**Background**

Petrol golf carts drive the rear axle through a rubber V-belt and a sprung pulley, whose spring draws the belt back as speed falls. Workshops need a replacement for the worn engine pulley: a centrifugal clutch pulley that grips the belt and changes the ratio by engine speed alone. The starter-generator's belt runs on it too.

We machine, assemble and balance drivetrain parts. Regular suppliers cover forgings, iron and light-alloy castings, pressings, plastics, rubber, powder metal, extrusions, heat treatment, plating and standard hardware.

**Goals**

- 20,000 a year, at a works cost of €55 or less.
- Ratio range of at least 2.5:1 at this pulley.
- No more than 1 N m passed to the belt at 500 rpm, so that cranking doesn't move the cart.
- Full engine torque carried in the lowest ratio by 3,300 rpm.
- Fitted without dismantling, to keep its factory balance: G6.3 to ISO 21940-11 at 3,600 rpm.
- Regreased on the cart with hand tools.

**Constraints**

- Engine: 25 N m, governed to 3,600 rpm.
- Crankshaft: 1:10 taper, 26 mm at its large end and 30 mm long; end tapped M12 x 1.25 with 35 mm of usable thread.
- Drive belt: 30 mm wide at its back, 13 mm deep, 26° included. Idle centreline 53 ± 2 mm from the taper's large end.
- Starter belt: 10 mm Z section in a 36° groove, centreline 19 ± 1 mm from the same point.
- Removal with the workshops' 9/16-18 UNF pullers, 165 mm or longer, on at least 14 mm of thread.
- With cones open and fixings in place: at most 185 mm across and 220 mm long from the taper's large end. Mass at most 7 kg.
- Dust, grass and splashed water; air from -20 to 45 °C, hub up to 120 °C.

The designer's answer:

**What the belt asks for**

The belt has 26° between its flanks and closes up a little as it bends, so each cone face slopes 12.5° and not 13°. I let the idle belt lie on a 30 mm journal with about 1 mm of side play. Its back is then at radius 28 mm, and its cords, which I take as 3 mm below the back, at 25 mm. The radius gained is the travel, less the play, divided by twice the tangent of 12.5°. With 22 mm of travel that is 21 / 0.443 = 47 mm, so the cords reach 72 mm and the range is 2.9:1.

At radius 25 mm and a friction of 0.35, 25 N m needs 25 × cos 12.5° / (2 × 0.35 × 0.025) = 1,400 N of axial thrust. It must be there by 3,300 rpm and nearly absent at 500. Thrust that grows with speed squared does both. I take 2,460 N at 3,600 rpm as the design thrust on the cones.

**Making thrust from speed**

Rollers on ramps would give the force, but they need hard, clean ramps inside a pulley that lives in dust. I choose three toggles. Each weight hangs from a fixed spider, and a link runs from its knee to the sliding cone. These pivots can run in bought PTFE-lined bushes without grease.

One weight is 0.27 kg with its centre about 42 mm from the axis, cones open. It pulls 0.27 × 0.042 × 377² = 1.6 kN at 3,600 rpm. Through the toggles I estimate 2.1 to 2.5 kN from all three over the stroke, lowest part-way, still to be tested.

A weight is about 45 mm long along the shaft. Set behind the sliding hub, the weights would take the clutch from 198 mm to nearly 240 mm, over the limit. So they fold in around the hub.

I leave out a return spring. The axle pulley's spring already wedges the cones open, and at 500 rpm the weights push only 2,460 × (500/3,600)² = 47 N.

The stroke needs two firm ends. Open, the hub lands on a steel washer. Closed, each weight's heel lands on the spider's deck, with the toggle still bent by about 76°, so it can't lock straight.

**Turning a cone that slides**

A spline on the journal would carry up to 25 N m at radius 15 mm, which is 1,670 N on its flanks. All of that rubs against the shift. Three spider arms at a mean radius of 53.5 mm carry 467 N between them, so friction falls to under a third. They run in nylon (PA6) channels in the sliding sheave and keep 13.5 mm of overlap when closed. The links have 1.2 mm of side play at the foot, so the arms take the torque.

**One post through everything**

The post is hollow 42CrMo4, turned from bar, with an induction-hardened ground journal. The bolt passes through it and clamps its outer tip, so the clutch goes on and comes off with the cover in place. At 68 N m the bolt pulls 68 / (0.18 × 0.012) = 31.5 kN. With friction of 0.12 the taper then holds 0.12 × 31.5 kN × 12.25 mm / (0.05 + 0.12) = 270 N m. The puller thread lies just behind the socket, and the 15.5 mm bore passes the puller with 0.6 mm a side.

The fixed sheave is pressed on the post, 0.04 mm tight, against a collar. Aluminium would grow away from the steel by about 0.03 mm over 100 °C and lose most of that grip, so this sheave is grey iron. It is sand cast and turned, with the starter groove cut from solid. At 167 mm across its rim runs at 31.5 m/s. The full 185 mm would mean 35 m/s, more than I want on grey iron.

The sliding sheave and spider carry towers, lugs, ribs and forks. At 20,000 a year I have both pressure die cast in A380, which forms those shapes at once and saves mass. Only running faces, seats, threads and pin holes are machined. The sheave's 60 mm hub takes two bought bronze bushes spanning 50 mm, with a lip seal at each end and a grease nipple between. The spider screws on with M24 x 1.5, right-handed so that the drive tightens it, to 80 N m with threadlocker.

**Weights that cost little**

A solid weight would be a casting or forging with machined faces. The cost aim points to blanked strip instead: 4.76 mm mild steel, three plates each side of the link, 18 per clutch. The links are sintered to shape. A shouldered knee pin of C10C joins the two packs and is riveted over. The other pivot pins are cold-formed 16MnCr5, case hardened and ground, each held by two bought set screws.

Rolled plates and cast forks vary, and that play matters. The clutch is balanced without its bolt, at 5.1 kg. At 3,600 rpm G6.3 then allows 6.3 × 5.1 / 377 = 0.085 kg mm, or 85 g mm. One weight with 0.3 mm of end play can shift the balance by 0.27 kg × 0.3 mm = 81 g mm, and three that slide opposite ways by twice that. With much less play, the nylon washers could swell and jam a weight. So a disc spring, which pushes the same however it turns on the pin, holds each weight against one side of its fork. It is the same side on all three, so that equal swelling cancels out. The nylon washer on the firm side is picked by thickness, to leave the spring 0.4 to 0.6 mm high, from 0.7 mm when free. There I calculate a push of about 25 to 40 N. A weight 0.3 mm out of its plane pulls sideways with 0.27 × 377² × 0.0003 = 11.5 N at 3,600 rpm, and its own weight adds 2.6 N.

Two plays are left. The links weigh 35 g each and float 0.1 to 0.3 mm between the packs, at worst 2 × 35 × 0.3 = 21 g mm. Their bushes are 6 mm long in an 8 mm link, so that none stands out and jams. The sliding sheave, with the cover and all else that it carries, weighs 1.25 kg. Bushes with the usual H9 bore could leave it 0.09 mm of play, or 113 g mm. So they are bored in line once pressed, to between 29.99 and 30.00 mm, and the journal is ground to between 29.96 and 29.97 mm. That leaves at most 0.04 mm, or 50 g mm. Together the two take 71 of the 85 g mm, and 14 g mm remain for what the drilling leaves. A hot hub opens further, but on the cart the belt's pull holds it to a side of the journal that doesn't turn, so this adds no turning unbalance. At -20 °C the hub shrinks about 0.015 mm more than the journal, which can leave only 0.005 mm of play, so the shift must be tested cold.

The cover is 1.52 mm deep-drawn DC01, zinc plated. It travels with the sliding sheave, centred by a conical step on its rim.

**Putting it together**

The post is pressed into the fixed sheave, and only then is the taper ground, true to the journal. The bushes are pressed into the sliding sheave and bored in line, and seals, nipple and sliders follow. The weights are riveted up round their links and pinned into the spider, each with its washers and spring. The greased sheave slides on, then the washer, then the spider, with the sheave turning along as it is screwed down. The links are pinned through notches in the sheave's rim. The cover follows, and the clutch is balanced by drilling the iron sheave. The bolt and its washers are packed loose.

**Check against the brief**

- Ratio: met, 2.9:1 against 2.5:1.
- Torque at 500 rpm: 0.85 of the 1 N m allowed comes from the cones by calculation. The belt's rubbing on the journal adds to it, and at a friction of 0.35 a pull of 0.15 / (0.35 × 0.015) = 29 N uses up the rest. That pull is to be tested; if it is higher, the weights must be lighter.
- Full torque by 3,300 rpm: to be tested. At the low end of my thrust estimate it comes at about 3,000 rpm.
- Size: met, 168 of 185 mm across, over the heads of the cover screws. Length is 185 mm to the post's tip and 198 of 220 mm over the fitted bolt head.
- Mass: met. The pieces add up to about 5.3 kg, of 7 kg allowed.
- Belt lines: met, 52.7 mm for the drive belt (53 ± 2) and 18.65 mm for the starter belt (19 ± 1).
- Crankshaft: met on the given sizes, with 30 of the 35 mm of thread engaged. I want taper and thread depth checked on an engine.
- Removal: met, 18 mm of puller thread against 14 mm, and 155 mm from the post's tip to the crankshaft's end, within a 165 mm puller's reach.
- Fitting without dismantling: met, as the post's tip stands 8 mm out through the cover to take the bolt.
- Balance: to be tested on the first lot. By calculation the links' float and the hub's play take at most 71 of the 85 g mm, with the weights sprung to one side. The test must be run with the cones open and closed, since weights of unequal mass show more as they swing out.
- Regreasing: met, but the cover must come off and the sheave be pushed in a little to reach the nipple. The cover's six slots let it go back turned, which would upset the balance. It needs matching marks with the sheave, which aren't in the model yet.
- Dust, water and temperature: to be tested. The journal is unplated. Seals and grease guard it inside the hub, but the 27 mm between the open cones is bare, and the hub slides over 22 mm of it, so it needs hard chrome before release. The NBR seals are usually rated for about 100 °C; a hub at 120 °C calls for HNBR or FKM. The test must show that the sliding sheave still moves freely at -20 °C, where its play is least.
- Cost: not costed; suppliers' prices and our machining times must be set against the €55. Blanked weights, sintered links, die castings and standard bushes serve it; boring the hub's bushes in place works against it.

I accept some tight places. Closed, a weight reaches 73.5 mm from the axis and the cover's wall is at 75.5 mm, which leaves 2 mm. The sheave's lugs have only about 4 mm of metal outside the pin holes, because the cover is just beyond. Revving with no belt fitted puts the weights hard on their stop, and I estimate 3.1 kN on each spider pin. That is the spider's worst case and needs a test.

design.py (build123d, millimetres) builds the pieces and their assembly, and ends with product, the parts list, where each made piece names the folder of its shop programs. Its other words: bodies: what moves as one, the first standing still; joins: how the copies of a body hold; joints: a tree, each at 0 in the pose drawn; holds_by: the pair that keeps a setting, or hand, or load; stops: copies that meet at the end of a range; loops: pins that close a linkage; order: each copy with the way it comes from, and how far; show: about six seconds of the product at work; stands: false if it is held, hung or bolted down; mounted: what a wall, door or bench holds; set: formed after fitting; beside: lies by the product; hosted: borne by the machine named in part_of; part_of: the larger machine; yearly: how many are made in a year; spec: the ratings, loads, sizes and flows of such a product; tolerances: datums, sizes and fits that matter, by piece.

FILE: design.py
"""Centrifugal drive clutch of a petrol golf cart, cones open, with its mounting bolt beside it."""
import math

from build123d import *


DRAFT, TOWER_DRAFT = 1.5, 1  # die castings; towers, pads and sliders
PLAY = 0.04  # running fits, taken off the shaft
BASE = (Align.CENTER, Align.CENTER, Align.MIN)
HANG = (Align.CENTER, Align.CENTER, Align.MAX)

# Places along the axis, from the engine end of the post
FIXED_AT, BOSS_AT, SLIDING_AT, COVER_AT, SCREW_AT = 11, 18, 66, 82, 85.5
STROKE, SHOULDER_AT, POST_L = 22, 126, 185  # the post stands out through the cover

# Belt faces, for a 30 x 13 mm drive belt of 26 degrees: open, it lies on the journal with 1 mm of side play; closed, its back rides at radius 75
FACE_ANGLE, LAND_R, CONE_R = 12.5, 18, 77  # the fixed cone is flat inside and outside these radii
SLOPE = math.tan(math.radians(FACE_ANGLE))

# Fixed sheave, grey iron EN-GJL-250; its groove takes a 10 mm (Z section) starter belt
FIXED_R, FIXED_RIM = 83.5, 15.3
GROOVE_W, GROOVE_ANGLE, GROOVE_DEPTH = 10.5, 36, 11
STEP_R, STEP_H, STEP_W = 69.5, 0.8, 1.2
RECESS_R, BOSS_R, RECESS_DEPTH, RECESS_DRAFT, RECESS_FILLET = 58, 32, 12, 10, 3.5
RIB_W, RIB_TURN, RIB_FOOT, RIB_SLOPE, RIB_DRAFT, RIB_FILLET = 4.5, 73, 35, 17, 10, 2.5  # the ribs fall from the ring to the boss
BOSS_Z, FIXED_H = BOSS_AT - FIXED_AT, FIXED_RIM + (CONE_R - LAND_R) * SLOPE
EDGE = 0.4

# Post
NOSE_D, SOCKET_D = 36, 26
SOCKET_L, SOCKET_TAPER = 32, 1 / 10  # takes a 1:10 crankshaft taper 30 long
SEAT_D, SEAT_GRIP, JOURNAL_D = 32, 0.04, 30  # seat and bore are both ground
SEAT_END = FIXED_AT + FIXED_H - 0.5
LEAD_L, LEAD_H = 1.5, 0.6  # lead-in for the seals
BORE_D, CENTRE_D = 15.5, 16.5  # the bore passes the puller with 0.6 a side and opens in a 60 degree centre
PULLER_D, PULLER_PITCH, PULLER_L = 14.29, 1.411, 18  # 9/16-18 UNF, just behind the socket
WASHER_D, WASHER_BORE, WASHER_T = 42, 25.2, 3.04  # post washer, the opening stop
SPIDER_AT = SHOULDER_AT + WASHER_T
SPIGOT_D, SPIGOT_L, RELIEF_D, RELIEF_W, TIP_D = 25, 5, 21.8, 3, 22  # the spigot centres the spider
SPIDER_THREAD, SPIDER_PITCH = 24, 1.5  # right-handed, so that the drive tightens it; screwed onto the post washer with 80 N m

# Sliding sheave
SLIDING_R, SLIDING_TURN, RIM_ROUND = 79.2, 58, 1
RIM_IN, RIM_H, WEB, ROOT_FILLET = 74.4, 26, 6.2, 0.8
NOTCH_W, NOTCH_Z, NOTCH_TURN = 72, 21.5, -14  # the rim is lower where the link's pin and washers go in
HUB_R, HUB_L, HUB_FILLET = 21.5, SHOULDER_AT - SLIDING_AT, 5.5
FIN_T, FIN_R, LUG_FIN_R, FIN_STEP = 4, 56, 62, 1  # six ribs from the hub, into the towers and in between the lugs
FIN_KNEE, FIN_H, FIN_BLEND, FIN_TOP, FIN_LEDGE = 26, 25, 12, 38, 2  # their backs sweep up into the hub
SEAL_D, SEAL_W, SEAL_SEAT = 37, 4, 5  # both lips face the cover: the rear one lifts to let old grease out
BUSH_D, BUSH_L, BUSH_GRIP = 34, 20, 0.06  # pressed flush with the seal seats on a stepped mandrel, then bored in line for 0.02 to 0.04 of play; drawn with the bore that they then have
GREASEWAY_W, GREASEWAY_H = 3, 0.6  # three along each bush, so that greasing puts no pressure on the front seal
NIPPLE_R, NIPPLE_Z, NIPPLE_TURN, NIPPLE_LEAN, NIPPLE_PAD = 24, HUB_L / 2, 42, 5, 9  # it points out between a weight and a tower
TOWER_TURN, TOWER_H, TOWER_WALL, TOWER_SCREW_R, TOWER_BOSS_R = 60, 54, 2.8, 65.3, 3.7
TOWER_TAP, TOWER_DRILL, RIM_TAP, RIM_DRILL = 7, 9, 8, 9  # depths
LUG_IN, LUG_OUT, LUG_GAP, LUG_W, LUG_BEVEL = 57.5, 74, 13.3, 6.6, 5.5  # at their tops; link and washers have 1.2 of end play, and the bevel clears the weight

# Slider, and the spider's pad that runs in it
SLIDER_IN, SLIDER_OUT, SLIDER_W, SLIDER_L, SLIDER_CORNER, TAB_T = 49, 61.5, 12, 36, 3, 2.5
PAD_IN, PAD_OUT, PAD_W, PAD_CAST, PAD_DROP, PAD_PLAY = 47, 58, 6, 8.2, 42, 0.25

# Toggle: radius and place along the axis of its three pins
PIVOT, KNEE, FOOT = Vector(47, 115), Vector(32, 118), Vector(66, 92)
PIN_D, PIN_GROOVE_D, PIN_GROOVE_W = 8, 7.4, 3.4
SET_SCREW_D, SET_SCREW_L, SET_SCREW_WALL = 3, 5, 9  # M3
SPIDER_PIN_L, SHEAVE_PIN_L = 59, 29
PLATE_T, PLATES = 4.76, 3  # three plates each side of the link
COLLAR_D, COLLAR_GRIP, COLLAR_L, LINK_BUSH_L = 10, 0.04, 12, 6  # these and the link's bushes are sold oversize, and take their bore from the seat
PLATE_OUTLINE = [(-24, 12, 9), (-24, -6, 6), (-16, -9, 3), (-20.5, -31.5, 5), (3.5, -26, 13)]  # corners from the pivot, with radii
HEEL_W, HEEL_H, HEEL_ROOT = 9.5, 17.5, 9  # the weight's heel lands on the spider's deck as the closing stop
LINK_L, LINK_W, LINK_T, LINK_HOLLOW = (FOOT - KNEE).length, 15, 8, 8  # the hollow in its back clears the spider pin
LINK_LEAN = math.degrees(math.atan2(FOOT.Y - KNEE.Y, FOOT.X - KNEE.X))
KNEE_L, STUD_D, STUD_GRIP, STUD_HEAD_D, STUD_HEAD_H = 8.2, 6, 0.03, 8.5, 1.3  # shouldered knee pin, riveted over both packs; the link floats 0.1 to 0.3 between them
NYLON_D, NYLON_T = 15, 1.6
WEIGHT_NYLON_T, BACKING_T = 2.7, 2.5  # the first, on the firm side, is picked by thickness for plates as rolled and cheeks as cast, to leave the spring opposite 0.4 to 0.6 high
WEIGHT_SPRING_T, WEIGHT_SPRING_H = 0.2, 0.27  # 0.7 high when free; drawn with the weight in the middle of its fork, which presses it nearly flat
WEIGHT_W = KNEE_L + 2 * PLATES * PLATE_T

# Spider; heights from the underside of its deck
SPIDER_H, SPIDER_HUB_R, DECK_R, DECK_T = 22, 17, 38, 5
ARM_W, ARM_H, ARM_IN, ARM_OUT, NECK_W = 5.8, 10.5, 31.5, 44, 7  # the arms keep 2 mm under the closed cover
LEG_FILLET, CROTCH_R, NECK_FILLET, NECK_BLEND = 2.5, 8, 3, 8  # each leg is blended into deck and hub
FORK_GAP, FORK_W, EYE_R, CROTCH_DROP = 42, 58, 12.5, 12  # the eyes reach 1.5 d past the pin, which the weight pulls outward
NODE_R, NODE_D = 31, 4  # a hole, cored from below, lightens the place where the ribs meet
PIVOT_Z = PIVOT.Y - SPIDER_AT
FLAT_IN, FLAT_Z = 49.5, PIVOT_Z + SET_SCREW_WALL  # the flat that the set screws enter
SPIDER_GRIP, SHEAVE_GRIP = (FORK_GAP + FORK_W) / 4, (LUG_GAP + LUG_W) / 2  # set screws from the middle

# Cover; its lip, as drawn, goes freely over the sheave's rim, and the conical step behind the lip seats and centres it
COVER_T, LIP_PLAY, LIP_H, WALL_R, WALL_H, TOP_R, TOP_H = 1.52, 0.6, 8.5, 77, 50, 46, 83.5
LIP_R = SLIDING_R + LIP_PLAY / 2 + COVER_T
DOME_FOOT, DOME_R, DOME_H, DOME_HOLE = 33, 21.5, 95, 26  # bolt and puller go in with the cover on
LIP_BEND, COVER_BEND = 3, 5
SCREW_TURN, SLOTS, SLOT_W, SLOT_L = 30, 6, 3.4, 5.4  # every second slot takes a screw

# Mounting bolt, M12 x 1.25, tightened to 68 N m on the post's tip; 30 mm of its thread enter the crankshaft
BOLT_D, BOLT_PITCH, BOLT_L, THREAD_L, HEAD_AF, HEAD_H = 12, 1.25, 190, 34, 18, 8
HEAD_FILLET = 0.6  # under the head, to ISO 885; the spring washer's rounded bore clears it
BOLT_X, BOLT_Y = -39, -118.5
FLAT_WASHER_D, FLAT_WASHER_T = 24, 2.5
LOCK_WASHER_T, LOCK_WASHER_FREE = 2.5, 5  # twisted while loose; drawn flat in the middle of its free height


def tan(degrees):
    return math.tan(math.radians(degrees))


def cone_z(r):
    """Height of the sliding sheave's belt face at a radius."""
    return (r - LAND_R) * SLOPE


def outline(corners):
    """A face from corners (x, y, radius); a corner without a radius stays sharp."""
    with BuildSketch() as shape:
        Polygon(*[c[:2] for c in corners], align=None)
        for radius in {c[2] for c in corners if len(c) == 3}:
            vertices = shape.vertices()
            fillet([min(vertices, key=lambda v: math.hypot(v.X - c[0], v.Y - c[1])) for c in corners if c[2:] == (radius,)], radius)
    return shape.sketch


def turned(corners):
    """A solid of revolution about z from corners (r, z, radius)."""
    section = outline(corners)
    with BuildPart() as body:
        with BuildSketch(Plane.XZ):
            add(section)
        revolve(axis=Axis.Z)
    return body.part


def weight_angle(shift):
    """Direction of the knee from the pivot, in degrees, with the sheave shifted so far."""
    arm, reach = (KNEE - PIVOT).length, FOOT - Vector(0, shift) - PIVOT
    return math.degrees(math.atan2(reach.Y, reach.X) - math.acos((arm**2 + reach.length**2 - LINK_L**2) / (2 * arm * reach.length)))


def recess(above):
    """The cast hollow behind the fixed sheave, with its boss and three round-backed ribs, open to `above` past its back."""
    lean, head = tan(RECESS_DRAFT), 8
    crest = Pos(RIB_FOOT, 0, BOSS_Z) * Rot(0, RIB_SLOPE, 0)
    with BuildPart() as rib:
        with BuildSketch(Plane.YZ):
            Polygon((-RIB_W / 2, 0), (RIB_W / 2, 0), (RIB_W / 2 + 20 * tan(RIB_DRAFT), 20), (-RIB_W / 2 - 20 * tan(RIB_DRAFT), 20), align=None)
        extrude(amount=RECESS_R / 2, both=True)
        fillet(rib.edges().filter_by(Axis.X).group_by(Axis.Z)[0], RIB_W / 2)
    with BuildPart() as room:
        add(turned([(BOSS_R - head * lean, -head), (RECESS_R + head * lean, -head), (RECESS_R - RECESS_DEPTH * lean, RECESS_DEPTH, RECESS_FILLET),
                    (BOSS_R + RECESS_DEPTH * lean, RECESS_DEPTH, RECESS_FILLET)]))
        with PolarLocations(0, 3):
            add(crest * rib.part, mode=Mode.SUBTRACT)
        fillet(room.edges(Select.NEW), RIB_FILLET)
        add(turned([(0, -head), (RIB_FOOT + head, -head), (RIB_FOOT + 0.5, BOSS_Z), (0, BOSS_Z)]))
        split(bisect_by=Plane.XY.offset(-above))
    return room.part


def make_fixed_sheave():
    middle, floor = FIXED_RIM / 2, GROOVE_W / 2 - GROOVE_DEPTH * tan(GROOVE_ANGLE / 2)
    with BuildPart() as sheave:
        add(turned([(SEAT_D / 2, STEP_H), (STEP_R, STEP_H), (STEP_R + STEP_W, 0), (FIXED_R, 0), (FIXED_R, FIXED_RIM),
                    (CONE_R, FIXED_RIM), (LAND_R, FIXED_H), (SEAT_D / 2, FIXED_H)]))
        add(recess(1), mode=Mode.SUBTRACT)
        rounds = sheave.edges().filter_by(GeomType.CIRCLE)
        chamfer(rounds.filter_by(lambda e: e.radius > FIXED_R - 0.1 or abs(e.radius - SEAT_D / 2) < 0.1), EDGE)
        add(turned([(FIXED_R, middle - GROOVE_W / 2), (FIXED_R, middle + GROOVE_W / 2),
                    (FIXED_R - GROOVE_DEPTH, middle + floor), (FIXED_R - GROOVE_DEPTH, middle - floor)]), mode=Mode.SUBTRACT)
    return sheave.part


def post_outside():
    """Corners (r, z) of the post's turned outside, from the engine end."""
    seat, journal, spigot, tip = (SEAT_D + SEAT_GRIP) / 2, (JOURNAL_D - PLAY) / 2, (SPIGOT_D - PLAY) / 2, TIP_D / 2
    relief, thread, thread_end = SPIDER_AT + SPIGOT_L - 0.5, SPIDER_THREAD / 2, SPIDER_AT + SPIDER_H
    return [(NOSE_D / 2 - EDGE, 0), (NOSE_D / 2, EDGE), (NOSE_D / 2, BOSS_AT), (seat, BOSS_AT), (seat, SEAT_END - 1.5), (seat - EDGE, SEAT_END),
            (journal, SEAT_END), (journal, SHOULDER_AT - LEAD_L), (journal - LEAD_H, SHOULDER_AT), (spigot, SHOULDER_AT), (spigot, relief - EDGE),
            (spigot - EDGE, relief), (RELIEF_D / 2, relief), (RELIEF_D / 2, relief + RELIEF_W), (thread, relief + RELIEF_W),
            (thread, thread_end - thread + tip), (tip, thread_end), (tip, POST_L - EDGE), (tip - EDGE, POST_L)]


def make_post():
    with BuildPart() as post:
        add(turned([(0, 0), *post_outside(), (0, POST_L)]))
        Cone(SOCKET_D / 2, (SOCKET_D - SOCKET_L * SOCKET_TAPER) / 2, SOCKET_L, align=BASE, mode=Mode.SUBTRACT)
        with Locations((0, 0, POST_L)):
            Hole(PULLER_D / 2)
            CounterSinkHole(BORE_D / 2, CENTRE_D / 2, POST_L - SOCKET_L - PULLER_L, 60)
    return post.part


def make_post_washer():
    with BuildPart() as washer:
        Cylinder(WASHER_D / 2, WASHER_T, align=BASE)
        Hole(WASHER_BORE / 2)
    return washer.part


def nipple_seat():
    return Rot(0, 0, NIPPLE_TURN) * Pos(NIPPLE_R, 0, NIPPLE_Z) * Rot(0, 90 - NIPPLE_LEAN, 0)


def upright(top, height, draft):
    """A cast feature that rises from z = 1 and narrows to the sketch `top` at its height."""
    with BuildPart() as feature:
        with BuildSketch(Plane.XY.offset(height)):
            add(top)
        extrude(amount=1 - height, taper=-draft)
    return feature.part


def fin(tip):
    """A rib of the sliding sheave, from its hub out to a radius."""
    side = outline([(0, 0), (tip + 1, 0), (tip + 1, cone_z(tip + 1) + WEB + FIN_STEP), (FIN_KNEE, FIN_H, FIN_BLEND), (HUB_R + FIN_LEDGE, FIN_TOP), (0, FIN_TOP)])
    with BuildSketch() as top:
        with Locations((tip, 0)):
            RectangleRounded(tip - HUB_R + 4, FIN_T, 1.5, align=(Align.MAX, Align.CENTER))
    with BuildPart() as rib:
        add(upright(top.sketch, FIN_TOP + 1, DRAFT))
        with BuildSketch(Plane.XZ):
            add(side)
        extrude(amount=FIN_T, both=True, mode=Mode.INTERSECT)
    return rib.part


def rim_notches():
    with BuildPart() as notches:
        with BuildSketch(Plane.XY.offset(NOTCH_Z)):
            with PolarLocations(RIM_IN, 3, NOTCH_TURN):
                Rectangle(NOTCH_W / 2, NOTCH_W)
        extrude(amount=RIM_H - NOTCH_Z, taper=-10)
    return notches.part


def sliding_body():
    """The sliding sheave without its holes: dish, hub, ribs, towers, lugs, rim and the nipple's pad."""
    hub_foot, rim_foot, lug_top = HUB_R + (HUB_L - WEB) * tan(TOWER_DRAFT), RIM_IN - 0.2, FOOT.Y - SLIDING_AT + SET_SCREW_WALL
    on_web = lambda r, sunk=0: (r, cone_z(r) + WEB - sunk)
    with BuildSketch() as tower:
        with Locations((SLIDER_IN, 0)):
            Rectangle(SLIDER_OUT - SLIDER_IN + TOWER_WALL, SLIDER_W + 2 * TOWER_WALL, align=(Align.MIN, Align.CENTER))
        fillet(tower.vertices().group_by(Axis.X)[-1], TOWER_WALL)
        with Locations((TOWER_SCREW_R, 0)):
            Circle(TOWER_BOSS_R)
        fillet(tower.vertices().filter_by(lambda v: 1 < abs(v.Y) < TOWER_BOSS_R + 0.1), 2.2)
        with Locations((SLIDER_OUT + 0.1, 0)):
            RectangleRounded(SLIDER_OUT, SLIDER_W + 0.2, SLIDER_CORNER, align=(Align.MAX, Align.CENTER), mode=Mode.SUBTRACT)
        fillet(tower.vertices().group_by(Axis.X)[0], 1)
    with BuildSketch() as lug_top_face:
        with Locations(((LUG_IN + LUG_OUT) / 2, 0)):
            RectangleRounded(LUG_OUT - LUG_IN, LUG_W, 1.5)
    with BuildPart() as lug:
        add(upright(lug_top_face.sketch, lug_top, DRAFT))
        with BuildSketch(Plane.XZ):
            with Locations((LUG_IN, lug_top)):
                RegularPolygon(LUG_BEVEL, 4)
        extrude(amount=LUG_W, both=True, mode=Mode.SUBTRACT)
    with BuildPart() as rim:
        add(turned([(RIM_IN - 3, 0), (SLIDING_R, 0), (SLIDING_R, RIM_H), (RIM_IN, RIM_H), (*on_web(rim_foot, 0.1), 1), on_web(RIM_IN - 3, 0.1)]))
        add(rim_notches(), mode=Mode.SUBTRACT)
    with BuildSketch() as pad:
        with Locations((NIPPLE_R - NIPPLE_PAD / 2 * tan(NIPPLE_LEAN), 0)):
            RectangleRounded(NIPPLE_PAD, NIPPLE_PAD, 1, align=(Align.MAX, Align.CENTER))
    with BuildPart() as body:
        add(turned([(0, 0), (SLIDING_R - 1, 0), on_web(SLIDING_R - 1), (*on_web(hub_foot), HUB_FILLET), (HUB_R, HUB_L), (0, HUB_L)]))
        with PolarLocations(0, 3, TOWER_TURN):
            add(upright(tower.sketch, TOWER_H, TOWER_DRAFT))
        fillet(body.edges(Select.NEW), ROOT_FILLET)
        with PolarLocations(0, 3):
            with Locations((0, SHEAVE_GRIP), (0, -SHEAVE_GRIP)):
                add(lug.part)
        fillet(body.edges(Select.NEW), ROOT_FILLET)
        with PolarLocations(0, 3):
            add([fin(LUG_FIN_R), Rot(0, 0, TOWER_TURN) * fin(FIN_R)])
        fillet(body.edges(Select.NEW), ROOT_FILLET)
        add(rim.part)
        add(upright(pad.sketch, NIPPLE_Z + NIPPLE_PAD / 2, NIPPLE_LEAN), rotation=(0, 0, NIPPLE_TURN))
        add(turned([(LAND_R, 0), (SLIDING_R, 0), (SLIDING_R, cone_z(SLIDING_R))]), mode=Mode.SUBTRACT)
    return body.part


def seat_z(r):
    """Height on the sliding sheave of the 45 degree cone that the cover's step seats on."""
    return COVER_AT - SLIDING_AT + LIP_H - COVER_T * tan(22.5) + LIP_R - COVER_T - r


def make_sliding_sheave():
    pin_z = FOOT.Y - SLIDING_AT
    body = sliding_body()
    with BuildPart() as sheave:
        add(body)
        add(turned([(0, 0), (SEAL_D / 2 + EDGE, 0), (SEAL_D / 2, 1), (SEAL_D / 2, SEAL_SEAT), (BUSH_D / 2, SEAL_SEAT), (BUSH_D / 2, HUB_L - SEAL_SEAT),
                    (SEAL_D / 2, HUB_L - SEAL_SEAT), (SEAL_D / 2, HUB_L - 1), (SEAL_D / 2 + EDGE, HUB_L), (0, HUB_L)]), mode=Mode.SUBTRACT)
        add(turned([(0, 0), (LAND_R, 0), (SLIDING_R, cone_z(SLIDING_R), RIM_ROUND), (SLIDING_R, seat_z(SLIDING_R), LIP_BEND + LIP_PLAY),
                    (WALL_R - COVER_T, seat_z(WALL_R - COVER_T)), (WALL_R - COVER_T, HUB_L), (0, HUB_L)]), mode=Mode.INTERSECT)
        with PolarLocations(0, 3):
            with Locations(Pos(FOOT.X, 0, pin_z) * Rot(90, 0, 0)):
                Cylinder(PIN_D / 2, SHEAVE_PIN_L, mode=Mode.SUBTRACT)
            with Locations((FOOT.X, SHEAVE_GRIP, pin_z), (FOOT.X, -SHEAVE_GRIP, pin_z)):
                Cylinder(SET_SCREW_D / 2, SET_SCREW_WALL, align=BASE, mode=Mode.SUBTRACT)
        with PolarLocations(TOWER_SCREW_R, 3, TOWER_TURN):
            with Locations((0, 0, TOWER_H)):
                Cylinder(1.5, TOWER_TAP, align=HANG, mode=Mode.SUBTRACT)  # M3
                Cylinder(2.5 / 2, TOWER_DRILL, align=HANG, mode=Mode.SUBTRACT)
        with PolarLocations(SLIDING_R, 3, SCREW_TURN):
            with Locations(Pos(0, 0, SCREW_AT - SLIDING_AT) * Rot(0, 90, 0)):
                Cylinder(1.5, RIM_TAP, align=HANG, mode=Mode.SUBTRACT)  # M3
        with Locations(nipple_seat()):
            Cylinder(3, 10, align=HANG, mode=Mode.SUBTRACT)  # M6
    return sheave.part

def make_slider():
    """Its top, with the tab, lies on z = 0; x is the radius from the clutch's axis less SLIDER_IN."""
    depth, screw = SLIDER_OUT - SLIDER_IN, TOWER_SCREW_R - SLIDER_IN
    with BuildPart() as slider:
        with BuildSketch(Plane.XY.offset(-TAB_T)) as shoe:
            Rectangle(depth, SLIDER_W, align=(Align.MIN, Align.CENTER))
            fillet(shoe.vertices().group_by(Axis.X)[-1], SLIDER_CORNER)
        extrude(amount=-SLIDER_L, taper=TOWER_DRAFT)
        with BuildSketch() as tab:
            Rectangle(screw + TOWER_BOSS_R, SLIDER_W, align=(Align.MIN, Align.CENTER))
            fillet(tab.vertices().group_by(Axis.X)[-1], 5)
            with Locations((screw, 0)):
                Circle(3.4 / 2, mode=Mode.SUBTRACT)
        extrude(amount=-TAB_T)
        with BuildSketch():
            RectangleRounded(2 * (PAD_OUT + 0.6 - SLIDER_IN), PAD_W + PAD_PLAY, 0.6)
        extrude(amount=-SLIDER_L - TAB_T, taper=-0.5, mode=Mode.SUBTRACT)
    return slider.part

def spider_body():
    """The spider as cast, without its holes: a deck on a hub, and three legs, each a guide arm between two cheeks of the forks."""
    tip, eye_z, sine = PIVOT.X + EYE_R, PIVOT_Z - EYE_R, math.sin(math.radians(TOWER_TURN))
    on_fork = lambda x, y: tuple(Vector(x, y).rotate(Axis.Z, -TOWER_TURN))[:2]
    half = [(*on_fork(tip, FORK_GAP / 2), 1.5), (*on_fork(tip, FORK_W / 2), 1.5), ((FORK_W + ARM_W / 2) / 2 / sine, -ARM_W / 2, LEG_FILLET + 0.5), (PAD_IN + 2, -ARM_W / 2)]
    half_neck = [(SPIDER_HUB_R - 2, -NECK_W / 2), ((FORK_GAP + NECK_W / 2) / 2 / sine, -NECK_W / 2, NECK_FILLET)]
    mirrored = lambda corners: corners + [(x, -y, *r) for x, y, *r in reversed(corners)]
    leg, rib = outline([(FORK_GAP / 2 / sine, 0, CROTCH_R), *mirrored(half)]), outline(mirrored(half_neck + half))
    belly = turned([(0, 0), (0, -CROTCH_DROP), (ARM_IN - 4, -CROTCH_DROP, 5), (FLAT_IN, eye_z, 5), (2 * tip, eye_z), (2 * tip, 0)])
    crown = turned([(0, -PAD_DROP), (PAD_OUT + 8, -PAD_DROP), (PAD_OUT + 8, FLAT_Z - 8), (PAD_OUT, FLAT_Z), (FLAT_IN, FLAT_Z, 1.5), (ARM_OUT, ARM_H, 3),
                    (ARM_IN, ARM_H, NECK_BLEND), (ARM_IN + ARM_H - SPIDER_H, SPIDER_H), (0, SPIDER_H)])
    with BuildPart() as legs:
        with BuildSketch():
            with PolarLocations(0, 3, TOWER_TURN):
                add(leg)
        extrude(amount=eye_z - 1, taper=DRAFT)
    with BuildPart() as roots:  # the legs are blended into the deck's underside
        add(legs.part)
        Cylinder(2 * tip, 1, align=BASE)
        fillet(roots.edges().filter_by_position(Axis.Z, -0.01, 0.01).filter_by(lambda e: e.length < tip), LEG_FILLET)
        add(turned([(0, -LEG_FILLET - 1), (DECK_R - 1, -LEG_FILLET - 1), (DECK_R - 0.5, 1), (0, 1)]), mode=Mode.INTERSECT)
    with BuildPart() as body:
        add(legs.part)
        add(belly, mode=Mode.INTERSECT)
        with BuildSketch():
            with PolarLocations(0, 3, TOWER_TURN):
                add(rib)
        extrude(amount=SPIDER_H, taper=DRAFT)
        Cone(SPIDER_HUB_R + SPIDER_H * tan(DRAFT), SPIDER_HUB_R, SPIDER_H, align=BASE)
        fillet(body.edges(Select.NEW).filter_by(lambda e: e.length > SPIDER_H - 1), NECK_FILLET)
        with BuildSketch():
            RegularPolygon(DECK_R, 6, major_radius=False, rotation=30)
        extrude(amount=DECK_T, taper=DRAFT)
        on_deck = body.edges().filter_by_position(Axis.Z, DECK_T - 0.01, DECK_T + 0.01).filter_by(Plane.XY)
        fillet(on_deck.filter_by(lambda e: e.center().length < DECK_R - 3), ROOT_FILLET)
        add(roots.part)
        with BuildSketch(Plane.XY.offset(DECK_T)):
            with PolarLocations(NODE_R, 3, TOWER_TURN):
                Circle(NODE_D / 2)
        extrude(amount=eye_z - DECK_T, taper=-2 * DRAFT, mode=Mode.SUBTRACT)
        with BuildSketch():
            with PolarLocations((PAD_IN + PAD_OUT) / 2, 3, TOWER_TURN):
                RectangleRounded(PAD_OUT - PAD_IN, PAD_CAST, 1.5)
        extrude(amount=-PAD_DROP, taper=TOWER_DRAFT)
        add(crown, mode=Mode.INTERSECT)
    return body.part


def make_spider():
    body = spider_body()
    with BuildPart() as spider:
        add(body)
        Cylinder(SPIDER_THREAD / 2, SPIDER_H, align=BASE, mode=Mode.SUBTRACT)
        Cylinder(SPIGOT_D / 2, SPIGOT_L, align=BASE, mode=Mode.SUBTRACT)
        with PolarLocations(PAD_OUT, 3, TOWER_TURN):  # milled flanks of the pads
            with Locations((0, PAD_W), (0, -PAD_W)):
                Box(2 * (PAD_OUT - PAD_IN + 1), PAD_W, PAD_DROP, align=HANG, mode=Mode.SUBTRACT)
        with PolarLocations(PIVOT.X, 3):
            with Locations((0, 0, PIVOT_Z)):
                Cylinder(PIN_D / 2, SPIDER_PIN_L, rotation=(90, 0, 0), mode=Mode.SUBTRACT)
                with Locations((0, SPIDER_GRIP), (0, -SPIDER_GRIP)):
                    Cylinder(SET_SCREW_D / 2, SET_SCREW_WALL, align=BASE, mode=Mode.SUBTRACT)
    return spider.part


def plate_corners():
    """The weight's outline. Its heel is laid out flat against the deck's edge, cones closed, and swung back with the weight."""
    swing = weight_angle(STROKE) - weight_angle(0)
    face = lambda z: DECK_R - PIVOT.X - (z + PIVOT_Z) * tan(DRAFT)
    heel = [(face(HEEL_H) + HEEL_W, HEEL_H, 2.5), (face(HEEL_H), HEEL_H, 1.5), (face(HEEL_ROOT), HEEL_ROOT, 3)]
    return [(*tuple(Vector(x, z).rotate(Axis.Z, -swing))[:2], r) for x, z, r in heel] + PLATE_OUTLINE


def make_weight_plate():
    shape = outline(plate_corners())
    with BuildPart() as plate:
        with BuildSketch():
            add(shape)
            Circle(COLLAR_D / 2, mode=Mode.SUBTRACT)
            with Locations(KNEE - PIVOT):
                Circle(STUD_D / 2, mode=Mode.SUBTRACT)
        extrude(amount=PLATE_T)
    return plate.part


def link_outline():
    """The knee's eye lies on the origin and the foot's on +x."""
    pivot = (PIVOT - KNEE).rotate(Axis.Z, -LINK_LEAN)
    with BuildSketch() as shape:
        with Locations((LINK_L / 2, 0)):
            SlotCenterToCenter(LINK_L, LINK_W)
        with Locations((pivot.X, pivot.Y - PIN_D / 2 - 1 + LINK_HOLLOW)):
            Circle(LINK_HOLLOW, mode=Mode.SUBTRACT)
        fillet(shape.vertices().filter_by(lambda v: 1 < v.X < LINK_L - 1), 3)
    return shape.sketch


def make_link():
    shape = link_outline()
    with BuildPart() as link:
        with BuildSketch():
            add(shape)
            with Locations((0, 0), (LINK_L, 0)):
                Circle(COLLAR_D / 2, mode=Mode.SUBTRACT)
        extrude(amount=LINK_T / 2, both=True)
    return link.part


def make_knee_pin():
    """The link turns on its middle; a pack of plates is pressed up to each shoulder, and the ends are riveted over."""
    with BuildPart() as knee:
        Cylinder(STUD_HEAD_D / 2, WEIGHT_W + 2 * STUD_HEAD_H)
        chamfer(knee.edges().filter_by(GeomType.CIRCLE), EDGE)
        Cylinder(STUD_HEAD_D, WEIGHT_W, mode=Mode.SUBTRACT)
        Cylinder((STUD_D + STUD_GRIP) / 2, WEIGHT_W)
        Cylinder((PIN_D - PLAY) / 2, KNEE_L)
    return knee.part


def pin(length, grip):
    """A pivot pin with a groove for each of its two set screws."""
    with BuildPart() as body:
        Cylinder((PIN_D - PLAY) / 2, length)
        chamfer(body.edges().filter_by(GeomType.CIRCLE), EDGE)
        with Locations((0, 0, grip), (0, 0, -grip)):
            Cylinder(PIN_D, PIN_GROOVE_W, mode=Mode.SUBTRACT)
            Cylinder(PIN_GROOVE_D / 2, PIN_GROOVE_W)
    return body.part


def make_spider_pin():
    return pin(SPIDER_PIN_L, SPIDER_GRIP)


def make_sheave_pin():
    return pin(SHEAVE_PIN_L, SHEAVE_GRIP)


def cover_form(inset):
    """The cover as a solid cup: its outside, or with the sheet's thickness as inset, its inside."""
    corners = [(LIP_R, 0), (LIP_R, LIP_H), (WALL_R, LIP_H + LIP_R - WALL_R), (WALL_R, WALL_H), (TOP_R, TOP_H), (DOME_FOOT, TOP_H), (DOME_R, DOME_H), (0, DOME_H)]
    radii = [LIP_BEND + COVER_T - inset, LIP_BEND + inset, *[COVER_BEND + COVER_T - inset] * 2, COVER_BEND + inset, COVER_BEND + COVER_T - inset]
    normals = [(Vector(b) - Vector(a)).normalized().rotate(Axis.Z, 90) for a, b in zip(corners, corners[1:])]
    bends = [Vector(c) + (m + n) * (inset / (1 + m.dot(n))) for c, m, n in zip(corners[1:], normals, normals[1:])]
    return turned([(0, 0), (LIP_R - inset, 0), *[(p.X, p.Y, r) for p, r in zip(bends, radii)], (0, DOME_H - inset)])


def make_cover():
    outside, inside = cover_form(0), cover_form(COVER_T)
    with BuildPart() as cover:
        add(outside)
        add(inside, mode=Mode.SUBTRACT)
        Hole(DOME_HOLE / 2)
        with BuildSketch(*[place * Pos(0, 0, SCREW_AT - COVER_AT) * Rot(0, 90, 0) for place in PolarLocations(LIP_R, SLOTS, SCREW_TURN)]):
            SlotOverall(SLOT_L, SLOT_W, rotation=90)
        extrude(amount=2 * COVER_T, both=True, mode=Mode.SUBTRACT)
    return cover.part


def bolt_profile(thread_r):
    """Corners (r, z, radius) of the bolt before its head is trimmed; the head bears on z = 0."""
    corner_r = HEAD_AF / 2 / math.cos(math.radians(30))
    face_r = HEAD_AF / 2 - 0.3
    return [(0, -BOLT_L), (thread_r - 0.9, -BOLT_L), (thread_r, 0.9 - BOLT_L), (thread_r, THREAD_L - BOLT_L), (BOLT_D / 2, THREAD_L + 1 - BOLT_L),
            (BOLT_D / 2, 0, HEAD_FILLET), (corner_r, 0), (corner_r, HEAD_H - (corner_r - face_r) * tan(30)), (face_r, HEAD_H), (0, HEAD_H)]


def make_mounting_bolt():
    with BuildPart() as bolt:
        add(turned(bolt_profile(BOLT_D / 2)))
        with BuildSketch():
            Circle(HEAD_AF)
            RegularPolygon(HEAD_AF / 2, 6, major_radius=False, mode=Mode.SUBTRACT)
        extrude(amount=HEAD_H, mode=Mode.SUBTRACT)
    return bolt.part


# Bought parts
def ring(bore, outside, length, edge=0):
    with BuildPart() as body:
        Cylinder(outside / 2, length, align=BASE)
        Hole(bore / 2)
        if edge:
            chamfer(body.edges().filter_by(GeomType.CIRCLE), edge)
    return body.part


def pan_screw(d, length, head_d, head_h):
    with BuildPart() as screw:
        add(turned([(0, -length), (0.38 * d, -length), (d / 2, 0.12 * d - length), (d / 2, 0), (head_d / 2, 0), (head_d / 2, head_h, 0.6 * head_h), (0, head_h)]))
        for turn in (0, 90):  # cross recess
            with BuildSketch(Plane.XZ.rotated((0, 0, turn))):
                Polygon((-0.55 * d, head_h), (-0.15 * d, 0.2 * head_h), (0.15 * d, 0.2 * head_h), (0.55 * d, head_h), align=None)
            extrude(amount=0.11 * d, both=True, mode=Mode.SUBTRACT)
    return screw.part


def make_set_screw():
    with BuildPart() as screw:
        Cylinder(SET_SCREW_D / 2, SET_SCREW_L, align=HANG)
        chamfer(screw.edges().sort_by(Axis.Z)[0], 0.36)
        with BuildSketch():
            RegularPolygon(SET_SCREW_D / 4, 6, major_radius=False)
        extrude(amount=-2, mode=Mode.SUBTRACT)
    return screw.part


def make_hub_bush():
    with BuildPart() as bush:
        add(ring(JOURNAL_D, BUSH_D + BUSH_GRIP, BUSH_L, EDGE))
        with PolarLocations(JOURNAL_D / 2, 3):
            Box(2 * GREASEWAY_H, GREASEWAY_W, BUSH_L, align=BASE, mode=Mode.SUBTRACT)
    return bush.part


def make_oil_seal():
    """The air side lies on z = 0; the lip is drawn as it sits on the journal."""
    r, out, w = (JOURNAL_D - PLAY) / 2, SEAL_D / 2, SEAL_W
    return turned([(out - 0.25, 0), (out, 0.5), (out, w - 0.5), (out - 0.25, w), (out - 1, w), (out - 1, 1.4), (r + 1.5, 1.4),
                   (r + 1.9, w - 1.4), (r + 1.2, w - 0.3), (r, w - 1.2), (r, w - 1.5), (r + 0.9, 1.4), (r + 0.9, 0)])


def make_grease_nipple():
    """DIN 71412 A, M6: the hexagon stands on z = 0."""
    with BuildPart() as nipple:
        add(turned([(0, -5.5), (2.4, -5.5), (3, -4.9), (3, 3), (2.45, 4.4), (2.45, 5.8), (3.25, 6.8), (3.25, 7.9), (1.6, 10.5), (1, 10.5), (1, 10), (0, 10)]))
        with BuildSketch():
            RegularPolygon(3.5, 6, major_radius=False, rotation=30)
        extrude(amount=3)
        with Locations((0, 0, 9.6)):
            Sphere(0.9)  # the ball that closes it
        Cylinder(1.25, 11, mode=Mode.SUBTRACT)
    return nipple.part


def make_spring_washer():
    with BuildPart() as washer:
        add(ring(12.2, 21.1, LOCK_WASHER_T))
        fillet(washer.edges().filter_by(GeomType.CIRCLE).group_by(SortBy.RADIUS)[0], HEAD_FILLET)
        with Locations(Location((10, 0, LOCK_WASHER_T / 2), (30, 0, 0))):  # the slanting split
            Box(10, 0.6, 4 * LOCK_WASHER_T, mode=Mode.SUBTRACT)
    return washer.part


def make_weight_spring():
    """A disc spring: its rim stands on z = 0 and the edge of its bore bears on the fork's cheek."""
    bore, rim, rise = 8.4 / 2, NYLON_D / 2, WEIGHT_SPRING_H - WEIGHT_SPRING_T
    return turned([(bore, rise), (rim, 0), (rim, WEIGHT_SPRING_T), (bore, WEIGHT_SPRING_H)])


AXLE = Location(Plane(origin=(0, 0, FIXED_R), x_dir=(0, 0, 1), z_dir=(1, 0, 0)))
THIRDS = [AXLE * Rot(0, 0, SLIDING_TURN + 120 * k) for k in range(3)]
SLIDING = THIRDS[0] * Pos(0, 0, SLIDING_AT)
PIVOTS, KNEES, FEET = ([third * Pos(p.X, 0, p.Y) * Rot(90, 0, 0) for third in THIRDS] for p in (PIVOT, KNEE, FOOT))
TOWERS = [third * Rot(0, 0, TOWER_TURN) * Pos(0, 0, SLIDING_AT + TOWER_H + TAB_T) for third in THIRDS]
SCREWS = [third * Rot(0, 0, SCREW_TURN) * Pos(LIP_R, 0, SCREW_AT) * Rot(0, 90, 0) for third in THIRDS]
PLATE_PLACES = [-WEIGHT_W / 2 + k * PLATE_T for k in range(PLATES)] + [KNEE_L / 2 + k * PLATE_T for k in range(PLATES)]
BOLT_LEAN = math.degrees(math.atan((FLAT_WASHER_D - BOLT_D) / 2 / (BOLT_L - 8)))
BOLT = Pos(BOLT_X, BOLT_Y, (FLAT_WASHER_D + 0.5) / 2) * Rot(0, BOLT_LEAN - 90, 0)

if __name__ == "__main__":
    bush, seal, slider = make_hub_bush(), make_oil_seal(), make_slider()
    plate, link, knee_pin = make_weight_plate(), make_link(), make_knee_pin()
    collar, link_bush = (ring(PIN_D, COLLAR_D + COLLAR_GRIP, length, 0.2) for length in (COLLAR_L, LINK_BUSH_L))
    nylon, weight_nylon, backing = (ring(8.4, NYLON_D, thickness) for thickness in (NYLON_T, WEIGHT_NYLON_T, BACKING_T))
    weight_spring = make_weight_spring()
    spider_pin, sheave_pin, set_screw = make_spider_pin(), make_sheave_pin(), make_set_screw()
    screw, cover_washer = pan_screw(3, 8, 5.6, 2.4), ring(3.2, 7, 0.5)
    seated = Rot(-90, 0, 0) * Pos(0, 0, PIN_GROOVE_D / 2 - PLAY + SET_SCREW_L)  # a set screw, run into the pin's groove until the play is taken up
    assembly = Compound(children=[
        AXLE * Rot(0, 0, SLIDING_TURN) * make_post(),  # Post-1
        AXLE * Pos(0, 0, FIXED_AT) * Rot(0, 0, RIB_TURN) * make_fixed_sheave(),  # Fixed sheave-1
        SLIDING * make_sliding_sheave(),  # Sliding sheave-1
        *[SLIDING * Pos(0, 0, z) * bush for z in (SEAL_SEAT, HUB_L - SEAL_SEAT - BUSH_L)],  # Hub bush
        SLIDING * Pos(0, 0, SEAL_SEAT - SEAL_W) * seal,  # Oil seal-1
        SLIDING * Pos(0, 0, HUB_L - SEAL_SEAT) * seal,  # Oil seal-2
        SLIDING * nipple_seat() * make_grease_nipple(),  # Grease nipple-1
        *[tower * Pos(SLIDER_IN, 0, 0) * slider for tower in TOWERS],  # Slider
        *[tower * Pos(TOWER_SCREW_R, 0, 0) * screw for tower in TOWERS],  # Slider screw
        AXLE * Pos(0, 0, SHOULDER_AT) * make_post_washer(),  # Post washer-1
        THIRDS[0] * Pos(0, 0, SPIDER_AT) * make_spider(),  # Spider-1
        *[pivot * Pos(0, 0, z) * plate for pivot in PIVOTS for z in PLATE_PLACES],  # Weight plate
        *[pivot * Pos(0, 0, z) * collar for pivot in PIVOTS for z in (-WEIGHT_W / 2, WEIGHT_W / 2 - COLLAR_L)],  # Collar
        *[knee * knee_pin for knee in KNEES],  # Knee pin
        *[knee * Rot(0, 0, LINK_LEAN) * link for knee in KNEES],  # Link
        *[eye * Pos(0, 0, -LINK_BUSH_L / 2) * link_bush for eyes in zip(KNEES, FEET) for eye in eyes],  # Link bush
        *[pivot * spider_pin for pivot in PIVOTS],  # Spider pin
        *[foot * sheave_pin for foot in FEET],  # Sheave pin
        *[pivot * Pos(0, 0, -WEIGHT_W / 2 - WEIGHT_NYLON_T - 0.05) * weight_nylon for pivot in PIVOTS],  # Weight washer
        *[pivot * Pos(0, 0, WEIGHT_W / 2 + BACKING_T + 0.06) * weight_spring for pivot in PIVOTS],  # Weight spring
        *[foot * Pos(0, 0, z) * nylon for foot in FEET for z in (-LINK_T / 2 - NYLON_T - 0.05, LINK_T / 2 + 0.05)],  # Link washer
        *[pivot * Pos(0, 0, WEIGHT_W / 2 + 0.05) * backing for pivot in PIVOTS],  # Backing washer
        *[pivot * Pos(0, 0, z) * seated * set_screw for pivot in PIVOTS for z in (-SPIDER_GRIP, SPIDER_GRIP)],  # Set screw
        *[foot * Pos(0, 0, z) * seated * set_screw for foot in FEET for z in (-SHEAVE_GRIP, SHEAVE_GRIP)],  # Set screw
        THIRDS[0] * Pos(0, 0, COVER_AT) * make_cover(),  # Cover-1
        *[place * cover_washer for place in SCREWS],  # Cover washer
        *[place * Pos(0, 0, 0.5) * screw for place in SCREWS],  # Cover screw
        BOLT * make_mounting_bolt(),  # Mounting bolt-1
        BOLT * Pos(0, 0, -(LOCK_WASHER_FREE + LOCK_WASHER_T) / 2) * Rot(0, 0, 180) * make_spring_washer(),  # Spring washer-1
        BOLT * Pos(0, 0, -LOCK_WASHER_FREE - FLAT_WASHER_T) * ring(13, FLAT_WASHER_D, FLAT_WASHER_T),  # Flat washer-1
    ])


def names(piece, first, count):
    return [f"{piece}-{first + k}" for k in range(count)]


def way(place, x, y, z):
    return list((place * Pos(x, y, z)).position - place.position)


def put(copy, direction, travel):
    return {"put": [copy], "from": direction, "travel": travel}


def hinge(place):
    return {"at": list(place.position), "axis": way(place, 0, 0, 1)}


def weight_steps(k):
    """Each pack of plates is lined up on its collar; both packs are pressed on the knee pin round the link, on a setting pin, and riveted."""
    up, plates = way(PIVOTS[k], 0, 0, 1), names("Weight plate", 2 * PLATES * k + 1, 2 * PLATES)
    pack = lambda side: [{"put": [f"Collar-{2 * k + side + 1}"]}, *[put(c, up, 20) for c in plates[side * PLATES:(side + 1) * PLATES]]]
    link = [{"put": [f"Link-{k + 1}"]}, {"put": names("Link bush", 2 * k + 1, 2), "from": up, "travel": 15}]
    return [*pack(0), {"group": f"link {k + 1}", "steps": link}, {"group": f"pack {k + 1}", "steps": pack(1)},
            *[put(c, up, 45) for c in (f"Knee pin-{k + 1}", f"@link {k + 1}", f"@pack {k + 1}")]]


OUT, IN = [1, 0, 0], [-1, 0, 0]
BESIDE = ["Mounting bolt-1", "Spring washer-1", "Flat washer-1"]
BELT_THRUST = 2460
BOLT_PRELOAD, ENGINE_TORQUE = 31500, 25  # newtons; newton metres
product = {
    "name": "Centrifugal drive clutch",
    "yearly": 20000,
    "part_of": "golf cart engine",
    "pieces": {  # the colours given are those of bare iron, bare steel and yellow passivated zinc; nothing is painted
        "Fixed sheave": {"folder": "fixed_sheave", "material": "cast iron", "finish": "#948b86 iron", "inside": "#3c3b3c iron"},
        "Post": {"folder": "post", "material": "alloy steel 42CrMo4", "finish": "#6a6663 steel",
                 "threads": [{"male": True, "d": SPIDER_THREAD, "pitch": SPIDER_PITCH, "from": [0, 0, SPIDER_AT + SPIGOT_L + RELIEF_W], "to": [0, 0, SPIDER_AT + SPIDER_H]}]},
        "Sliding sheave": {"folder": "sliding_sheave", "material": "aluminium A380", "finish": "aluminium"},
        "Spider": {"folder": "spider", "material": "aluminium A380", "finish": "aluminium",
                   "threads": [{"male": False, "d": SPIDER_THREAD, "pitch": SPIDER_PITCH, "from": [0, 0, SPIGOT_L], "to": [0, 0, SPIDER_H]}]},
        "Slider": {"folder": "slider", "material": "PA6", "finish": "white plastic"},
        "Post washer": {"folder": "post_washer", "material": "mild steel S235", "finish": "zinc steel"},
        "Weight plate": {"folder": "weight_plate", "material": "mild steel S235", "finish": "zinc steel"},
        "Link": {"folder": "link", "material": "sintered steel", "finish": "steel"},

        "Knee pin": {"folder": "knee_pin", "material": "cold-heading steel C10C", "finish": "steel", "set": True},
        "Spider pin": {"folder": "spider_pin", "material": "case-hardening steel 16MnCr5", "finish": "steel"},
        "Sheave pin": {"folder": "sheave_pin", "material": "case-hardening steel 16MnCr5", "finish": "steel"},
        "Cover": {"folder": "cover", "material": "steel DC01", "finish": "zinc steel"},
        "Mounting bolt": {"folder": "mounting_bolt", "material": "bolt steel 23MnB4", "finish": "#d2b65e zinc"},
        "Hub bush": {"bought": "wrapped bronze bush 30 x 34 x 20, ISO 3547 but with boring allowance, with grease grooves, bored to 29.99 to 30.00 once pressed into an H7 seat", "material": "phosphor bronze CuSn8", "finish": "bronze", "grams": 34},
        "Oil seal": {"bought": "rotary shaft seal 30 x 37 x 4, type A, nbr", "material": "rubber NBR", "finish": "black rubber", "grams": 3.5},
        "Grease nipple": {"bought": "grease nipple M6, DIN 71412 A, straight", "material": "zinc steel", "finish": "zinc steel", "grams": 3.1,
                          "threads": [{"male": True, "d": 6, "pitch": 1, "from": [0, 0, -5.5], "to": [0, 0, 0]}]},
        "Collar": {"bought": "wrapped composite bush 8 x 10 x 12", "material": "mild steel strip with sintered bronze and PTFE lining", "finish": "tin-plated steel", "grams": 2.6},
        "Link bush": {"bought": "wrapped composite bush 8 x 10 x 6", "material": "mild steel strip with sintered bronze and PTFE lining", "finish": "tin-plated steel", "grams": 1.3},
        "Link washer": {"bought": "plastic washer M8, DIN 433, 8.4 x 15 x 1.6, nylon", "material": "pa66", "finish": "white nylon", "grams": 0.22},
        "Weight washer": {"bought": "plastic spacer washer 8.4 x 15 x 2.7, nylon, in graded thicknesses", "material": "pa66", "finish": "white nylon", "grams": 0.37},
        "Backing washer": {"bought": "plastic spacer washer 8.4 x 15 x 2.5, nylon", "material": "pa66", "finish": "white nylon", "grams": 0.35},
        "Weight spring": {"bought": "disc spring 8.4 x 15 x 0.2, 0.7 high when free", "material": "spring steel", "finish": "blackened steel", "grams": 0.2},
        "Set screw": {"bought": f"ISO4026 M{SET_SCREW_D}x{SET_SCREW_L}"},
        "Slider screw": {"bought": "ISO7045 M3x8"},
        "Cover screw": {"bought": "ISO7045 M3x8", "finish": "zinc steel"},
        "Cover washer": {"bought": "ISO7089 M3", "finish": "zinc steel"},

        "Spring washer": {"bought": "spring lock washer M12, DIN 127 B, 12.2 x 21.1 x 2.5", "material": "spring steel", "finish": "blackened steel", "grams": 4},
        "Flat washer": {"bought": "ISO7089 M12", "finish": "zinc steel"},
    },
    "bodies": {
        "ground": BESIDE,  # as supplied; on the engine they hold the post and turn with it
        "rotor": ["Post-1", "Fixed sheave-1", "Post washer-1", "Spider-1", *names("Spider pin", 1, 3), *names("Weight washer", 1, 3), *names("Weight spring", 1, 3),
                  *names("Backing washer", 1, 3), *names("Set screw", 1, 6)],
        "sheave": ["Sliding sheave-1", *names("Hub bush", 1, 2), *names("Oil seal", 1, 2), "Grease nipple-1", *names("Slider", 1, 3), *names("Slider screw", 1, 3),
                   *names("Sheave pin", 1, 3), *names("Link washer", 1, 6), *names("Set screw", 7, 6), "Cover-1", *names("Cover washer", 1, 3), *names("Cover screw", 1, 3)],
        **{f"weight {k + 1}": names("Weight plate", 2 * PLATES * k + 1, 2 * PLATES) + names("Collar", 2 * k + 1, 2) + [f"Knee pin-{k + 1}"] for k in range(3)},
        **{f"link {k + 1}": [f"Link-{k + 1}", *names("Link bush", 2 * k + 1, 2)] for k in range(3)},
    },
    "joins": [["Fixed sheave-1", "Post-1", "press"],
              *[[c, "Sliding sheave-1", "press"] for c in names("Hub bush", 1, 2) + names("Oil seal", 1, 2)],
              *[[f"Collar-{k // PLATES + 1}", f"Weight plate-{k + 1}", "press"] for k in range(6 * PLATES)],
              *[[f"Knee pin-{k // (2 * PLATES) + 1}", f"Weight plate-{k + 1}", "stake" if k % (2 * PLATES) in (0, 2 * PLATES - 1) else "press"] for k in range(6 * PLATES)],
              *[[f"Link bush-{k + 1}", f"Link-{k // 2 + 1}", "press"] for k in range(6)],
              ["Spider-1", "Post-1", "glue"],
              *[[c, "Spider-1", "glue"] for c in names("Set screw", 1, 6)],
              *[[c, "Sliding sheave-1", "glue"] for c in names("Set screw", 7, 6) + names("Slider screw", 1, 3) + names("Cover screw", 1, 3)]],
    "joints": [
        # the clutch is fast on the crankshaft, and turns in the engine's bearings
        {"name": "spin", "type": "hinge", "on": "ground", "moves": "rotor", "at": [SOCKET_L / 2, 0, FIXED_R], "axis": OUT, "hosted": True},
        {"name": "shift", "type": "slide", "on": "rotor", "moves": "sheave", "at": [SLIDING_AT, 0, FIXED_R], "axis": IN, "range": [0, STROKE], "holds_by": "load"},
        *[{"name": f"swing {k + 1}", "type": "hinge", "on": "rotor", "moves": f"weight {k + 1}", **hinge(PIVOTS[k])} for k in range(3)],
        *[{"name": f"knee {k + 1}", "type": "hinge", "on": f"weight {k + 1}", "moves": f"link {k + 1}", **hinge(KNEES[k])} for k in range(3)],
    ],
    "loops": [{"between": [f"link {k + 1}", "sheave"], **hinge(FEET[k])} for k in range(3)],
    "stops": [{"joint": "shift", "at": 0, "between": ["Sliding sheave-1", "Post washer-1"]},
              {"joint": "shift", "at": STROKE, "between": ["Weight plate-1", "Spider-1"]}],
    "order": [
        {"put": ["Post-1"]},
        put("Fixed sheave-1", OUT, POST_L),  # the post's taper is ground after this pressing
        {"group": "sheave", "steps": [
            {"put": ["Sliding sheave-1"]}, put("Hub bush-1", IN, 30), put("Hub bush-2", OUT, 30), put("Oil seal-1", IN, 10), put("Oil seal-2", OUT, 10),
            put("Grease nipple-1", way(SLIDING * nipple_seat(), 0, 0, 1), 70),
            {"put": names("Slider", 1, 3), "from": OUT, "travel": 45}, {"put": names("Slider screw", 1, 3), "from": OUT, "travel": 15}]},
        put("@sheave", OUT, 125),
        put("Post washer-1", OUT, 65),
        *[{"group": f"weight {k + 1}", "steps": weight_steps(k)} for k in range(3)],
        {"group": "spider", "steps": [
            {"put": ["Spider-1"]},
            *[step for k in range(3) for step in (
                put(f"@weight {k + 1}", IN, 50),
                put(f"Weight washer-{k + 1}", way(PIVOTS[k], 1, 0, 0), 25),
                put(f"Backing washer-{k + 1}", way(PIVOTS[k], 1, 0, 0), 25),
                put(f"Weight spring-{k + 1}", way(PIVOTS[k], 1, 0, 0), 25),
                put(f"Spider pin-{k + 1}", way(PIVOTS[k], 0, 0, 1), 60))],
            {"put": names("Set screw", 1, 6), "from": OUT, "travel": 20}]},
        put("@spider", OUT, 105),  # screwed on; the sliding sheave turns with it
        *[step for k in range(3) for step in (
            {"put": names("Link washer", 2 * k + 1, 2), "from": way(FEET[k], 0.707, 0.707, 0), "travel": 30},
            put(f"Sheave pin-{k + 1}", way(FEET[k], 0, 0, 1), 60))],
        {"put": names("Set screw", 7, 6), "from": OUT, "travel": 40},
        put("Cover-1", OUT, 110),
        *[put(f"{piece}-{k + 1}", way(SCREWS[k], 0, 0, 1), 12) for k in range(3) for piece in ("Cover washer", "Cover screw")],
        # the clutch is then balanced by drilling the iron sheave; the holes differ from one to the next and are left off
        {"group": "bolt", "steps": [{"put": ["Mounting bolt-1"]}, put("Spring washer-1", way(BOLT, 0, 0, -1), BOLT_L + 5), put("Flat washer-1", way(BOLT, 0, 0, -1), BOLT_L + 5)]},
        put("@bolt", [0, 0, 1], 30),
    ],
    "show": [{"move": {"spin": 240}, "seconds": 1.5, "steady": True}, {"move": {"spin": 840, "shift": STROKE}, "seconds": 2, "steady": True},
             {"move": {"spin": 1200}, "seconds": 1, "steady": True}, {"move": {"spin": 1440, "shift": 0}, "seconds": 1.5, "steady": True}],
    "spec": {"size": [None, None, 2 * FIXED_R], "grams": 6260,
             "mates": [["Mounting bolt-1", "M12x1.25"], ["Post-1", "9/16-18"]],
             "loads": [{"on": "Fixed sheave-1", "newtons": BELT_THRUST, "way": IN, "at": [FIXED_AT + FIXED_RIM + 5, 0, FIXED_R + 62]},
                       {"on": "Sliding sheave-1", "newtons": BELT_THRUST, "way": OUT, "at": [SLIDING_AT + cone_z(62), 0, FIXED_R + 62]},
                       {"on": "Post-1", "newtons": BOLT_PRELOAD, "way": IN, "at": [POST_L, 0, FIXED_R]},  # borne by the crankshaft's taper in the post's own socket
                       {"joint": "shift", "newtons": BELT_THRUST}, {"joint": "spin", "newton_metres": ENGINE_TORQUE}]},
    "tolerances": {"Sliding sheave": {"features": [{"at": [0, 0, HUB_L / 2], "d": BUSH_D, "size": "H7"}]}},  # the seat of the hub bushes
    "stands": False,
    "mounted": ["Post-1"],
    "beside": BESIDE,
}
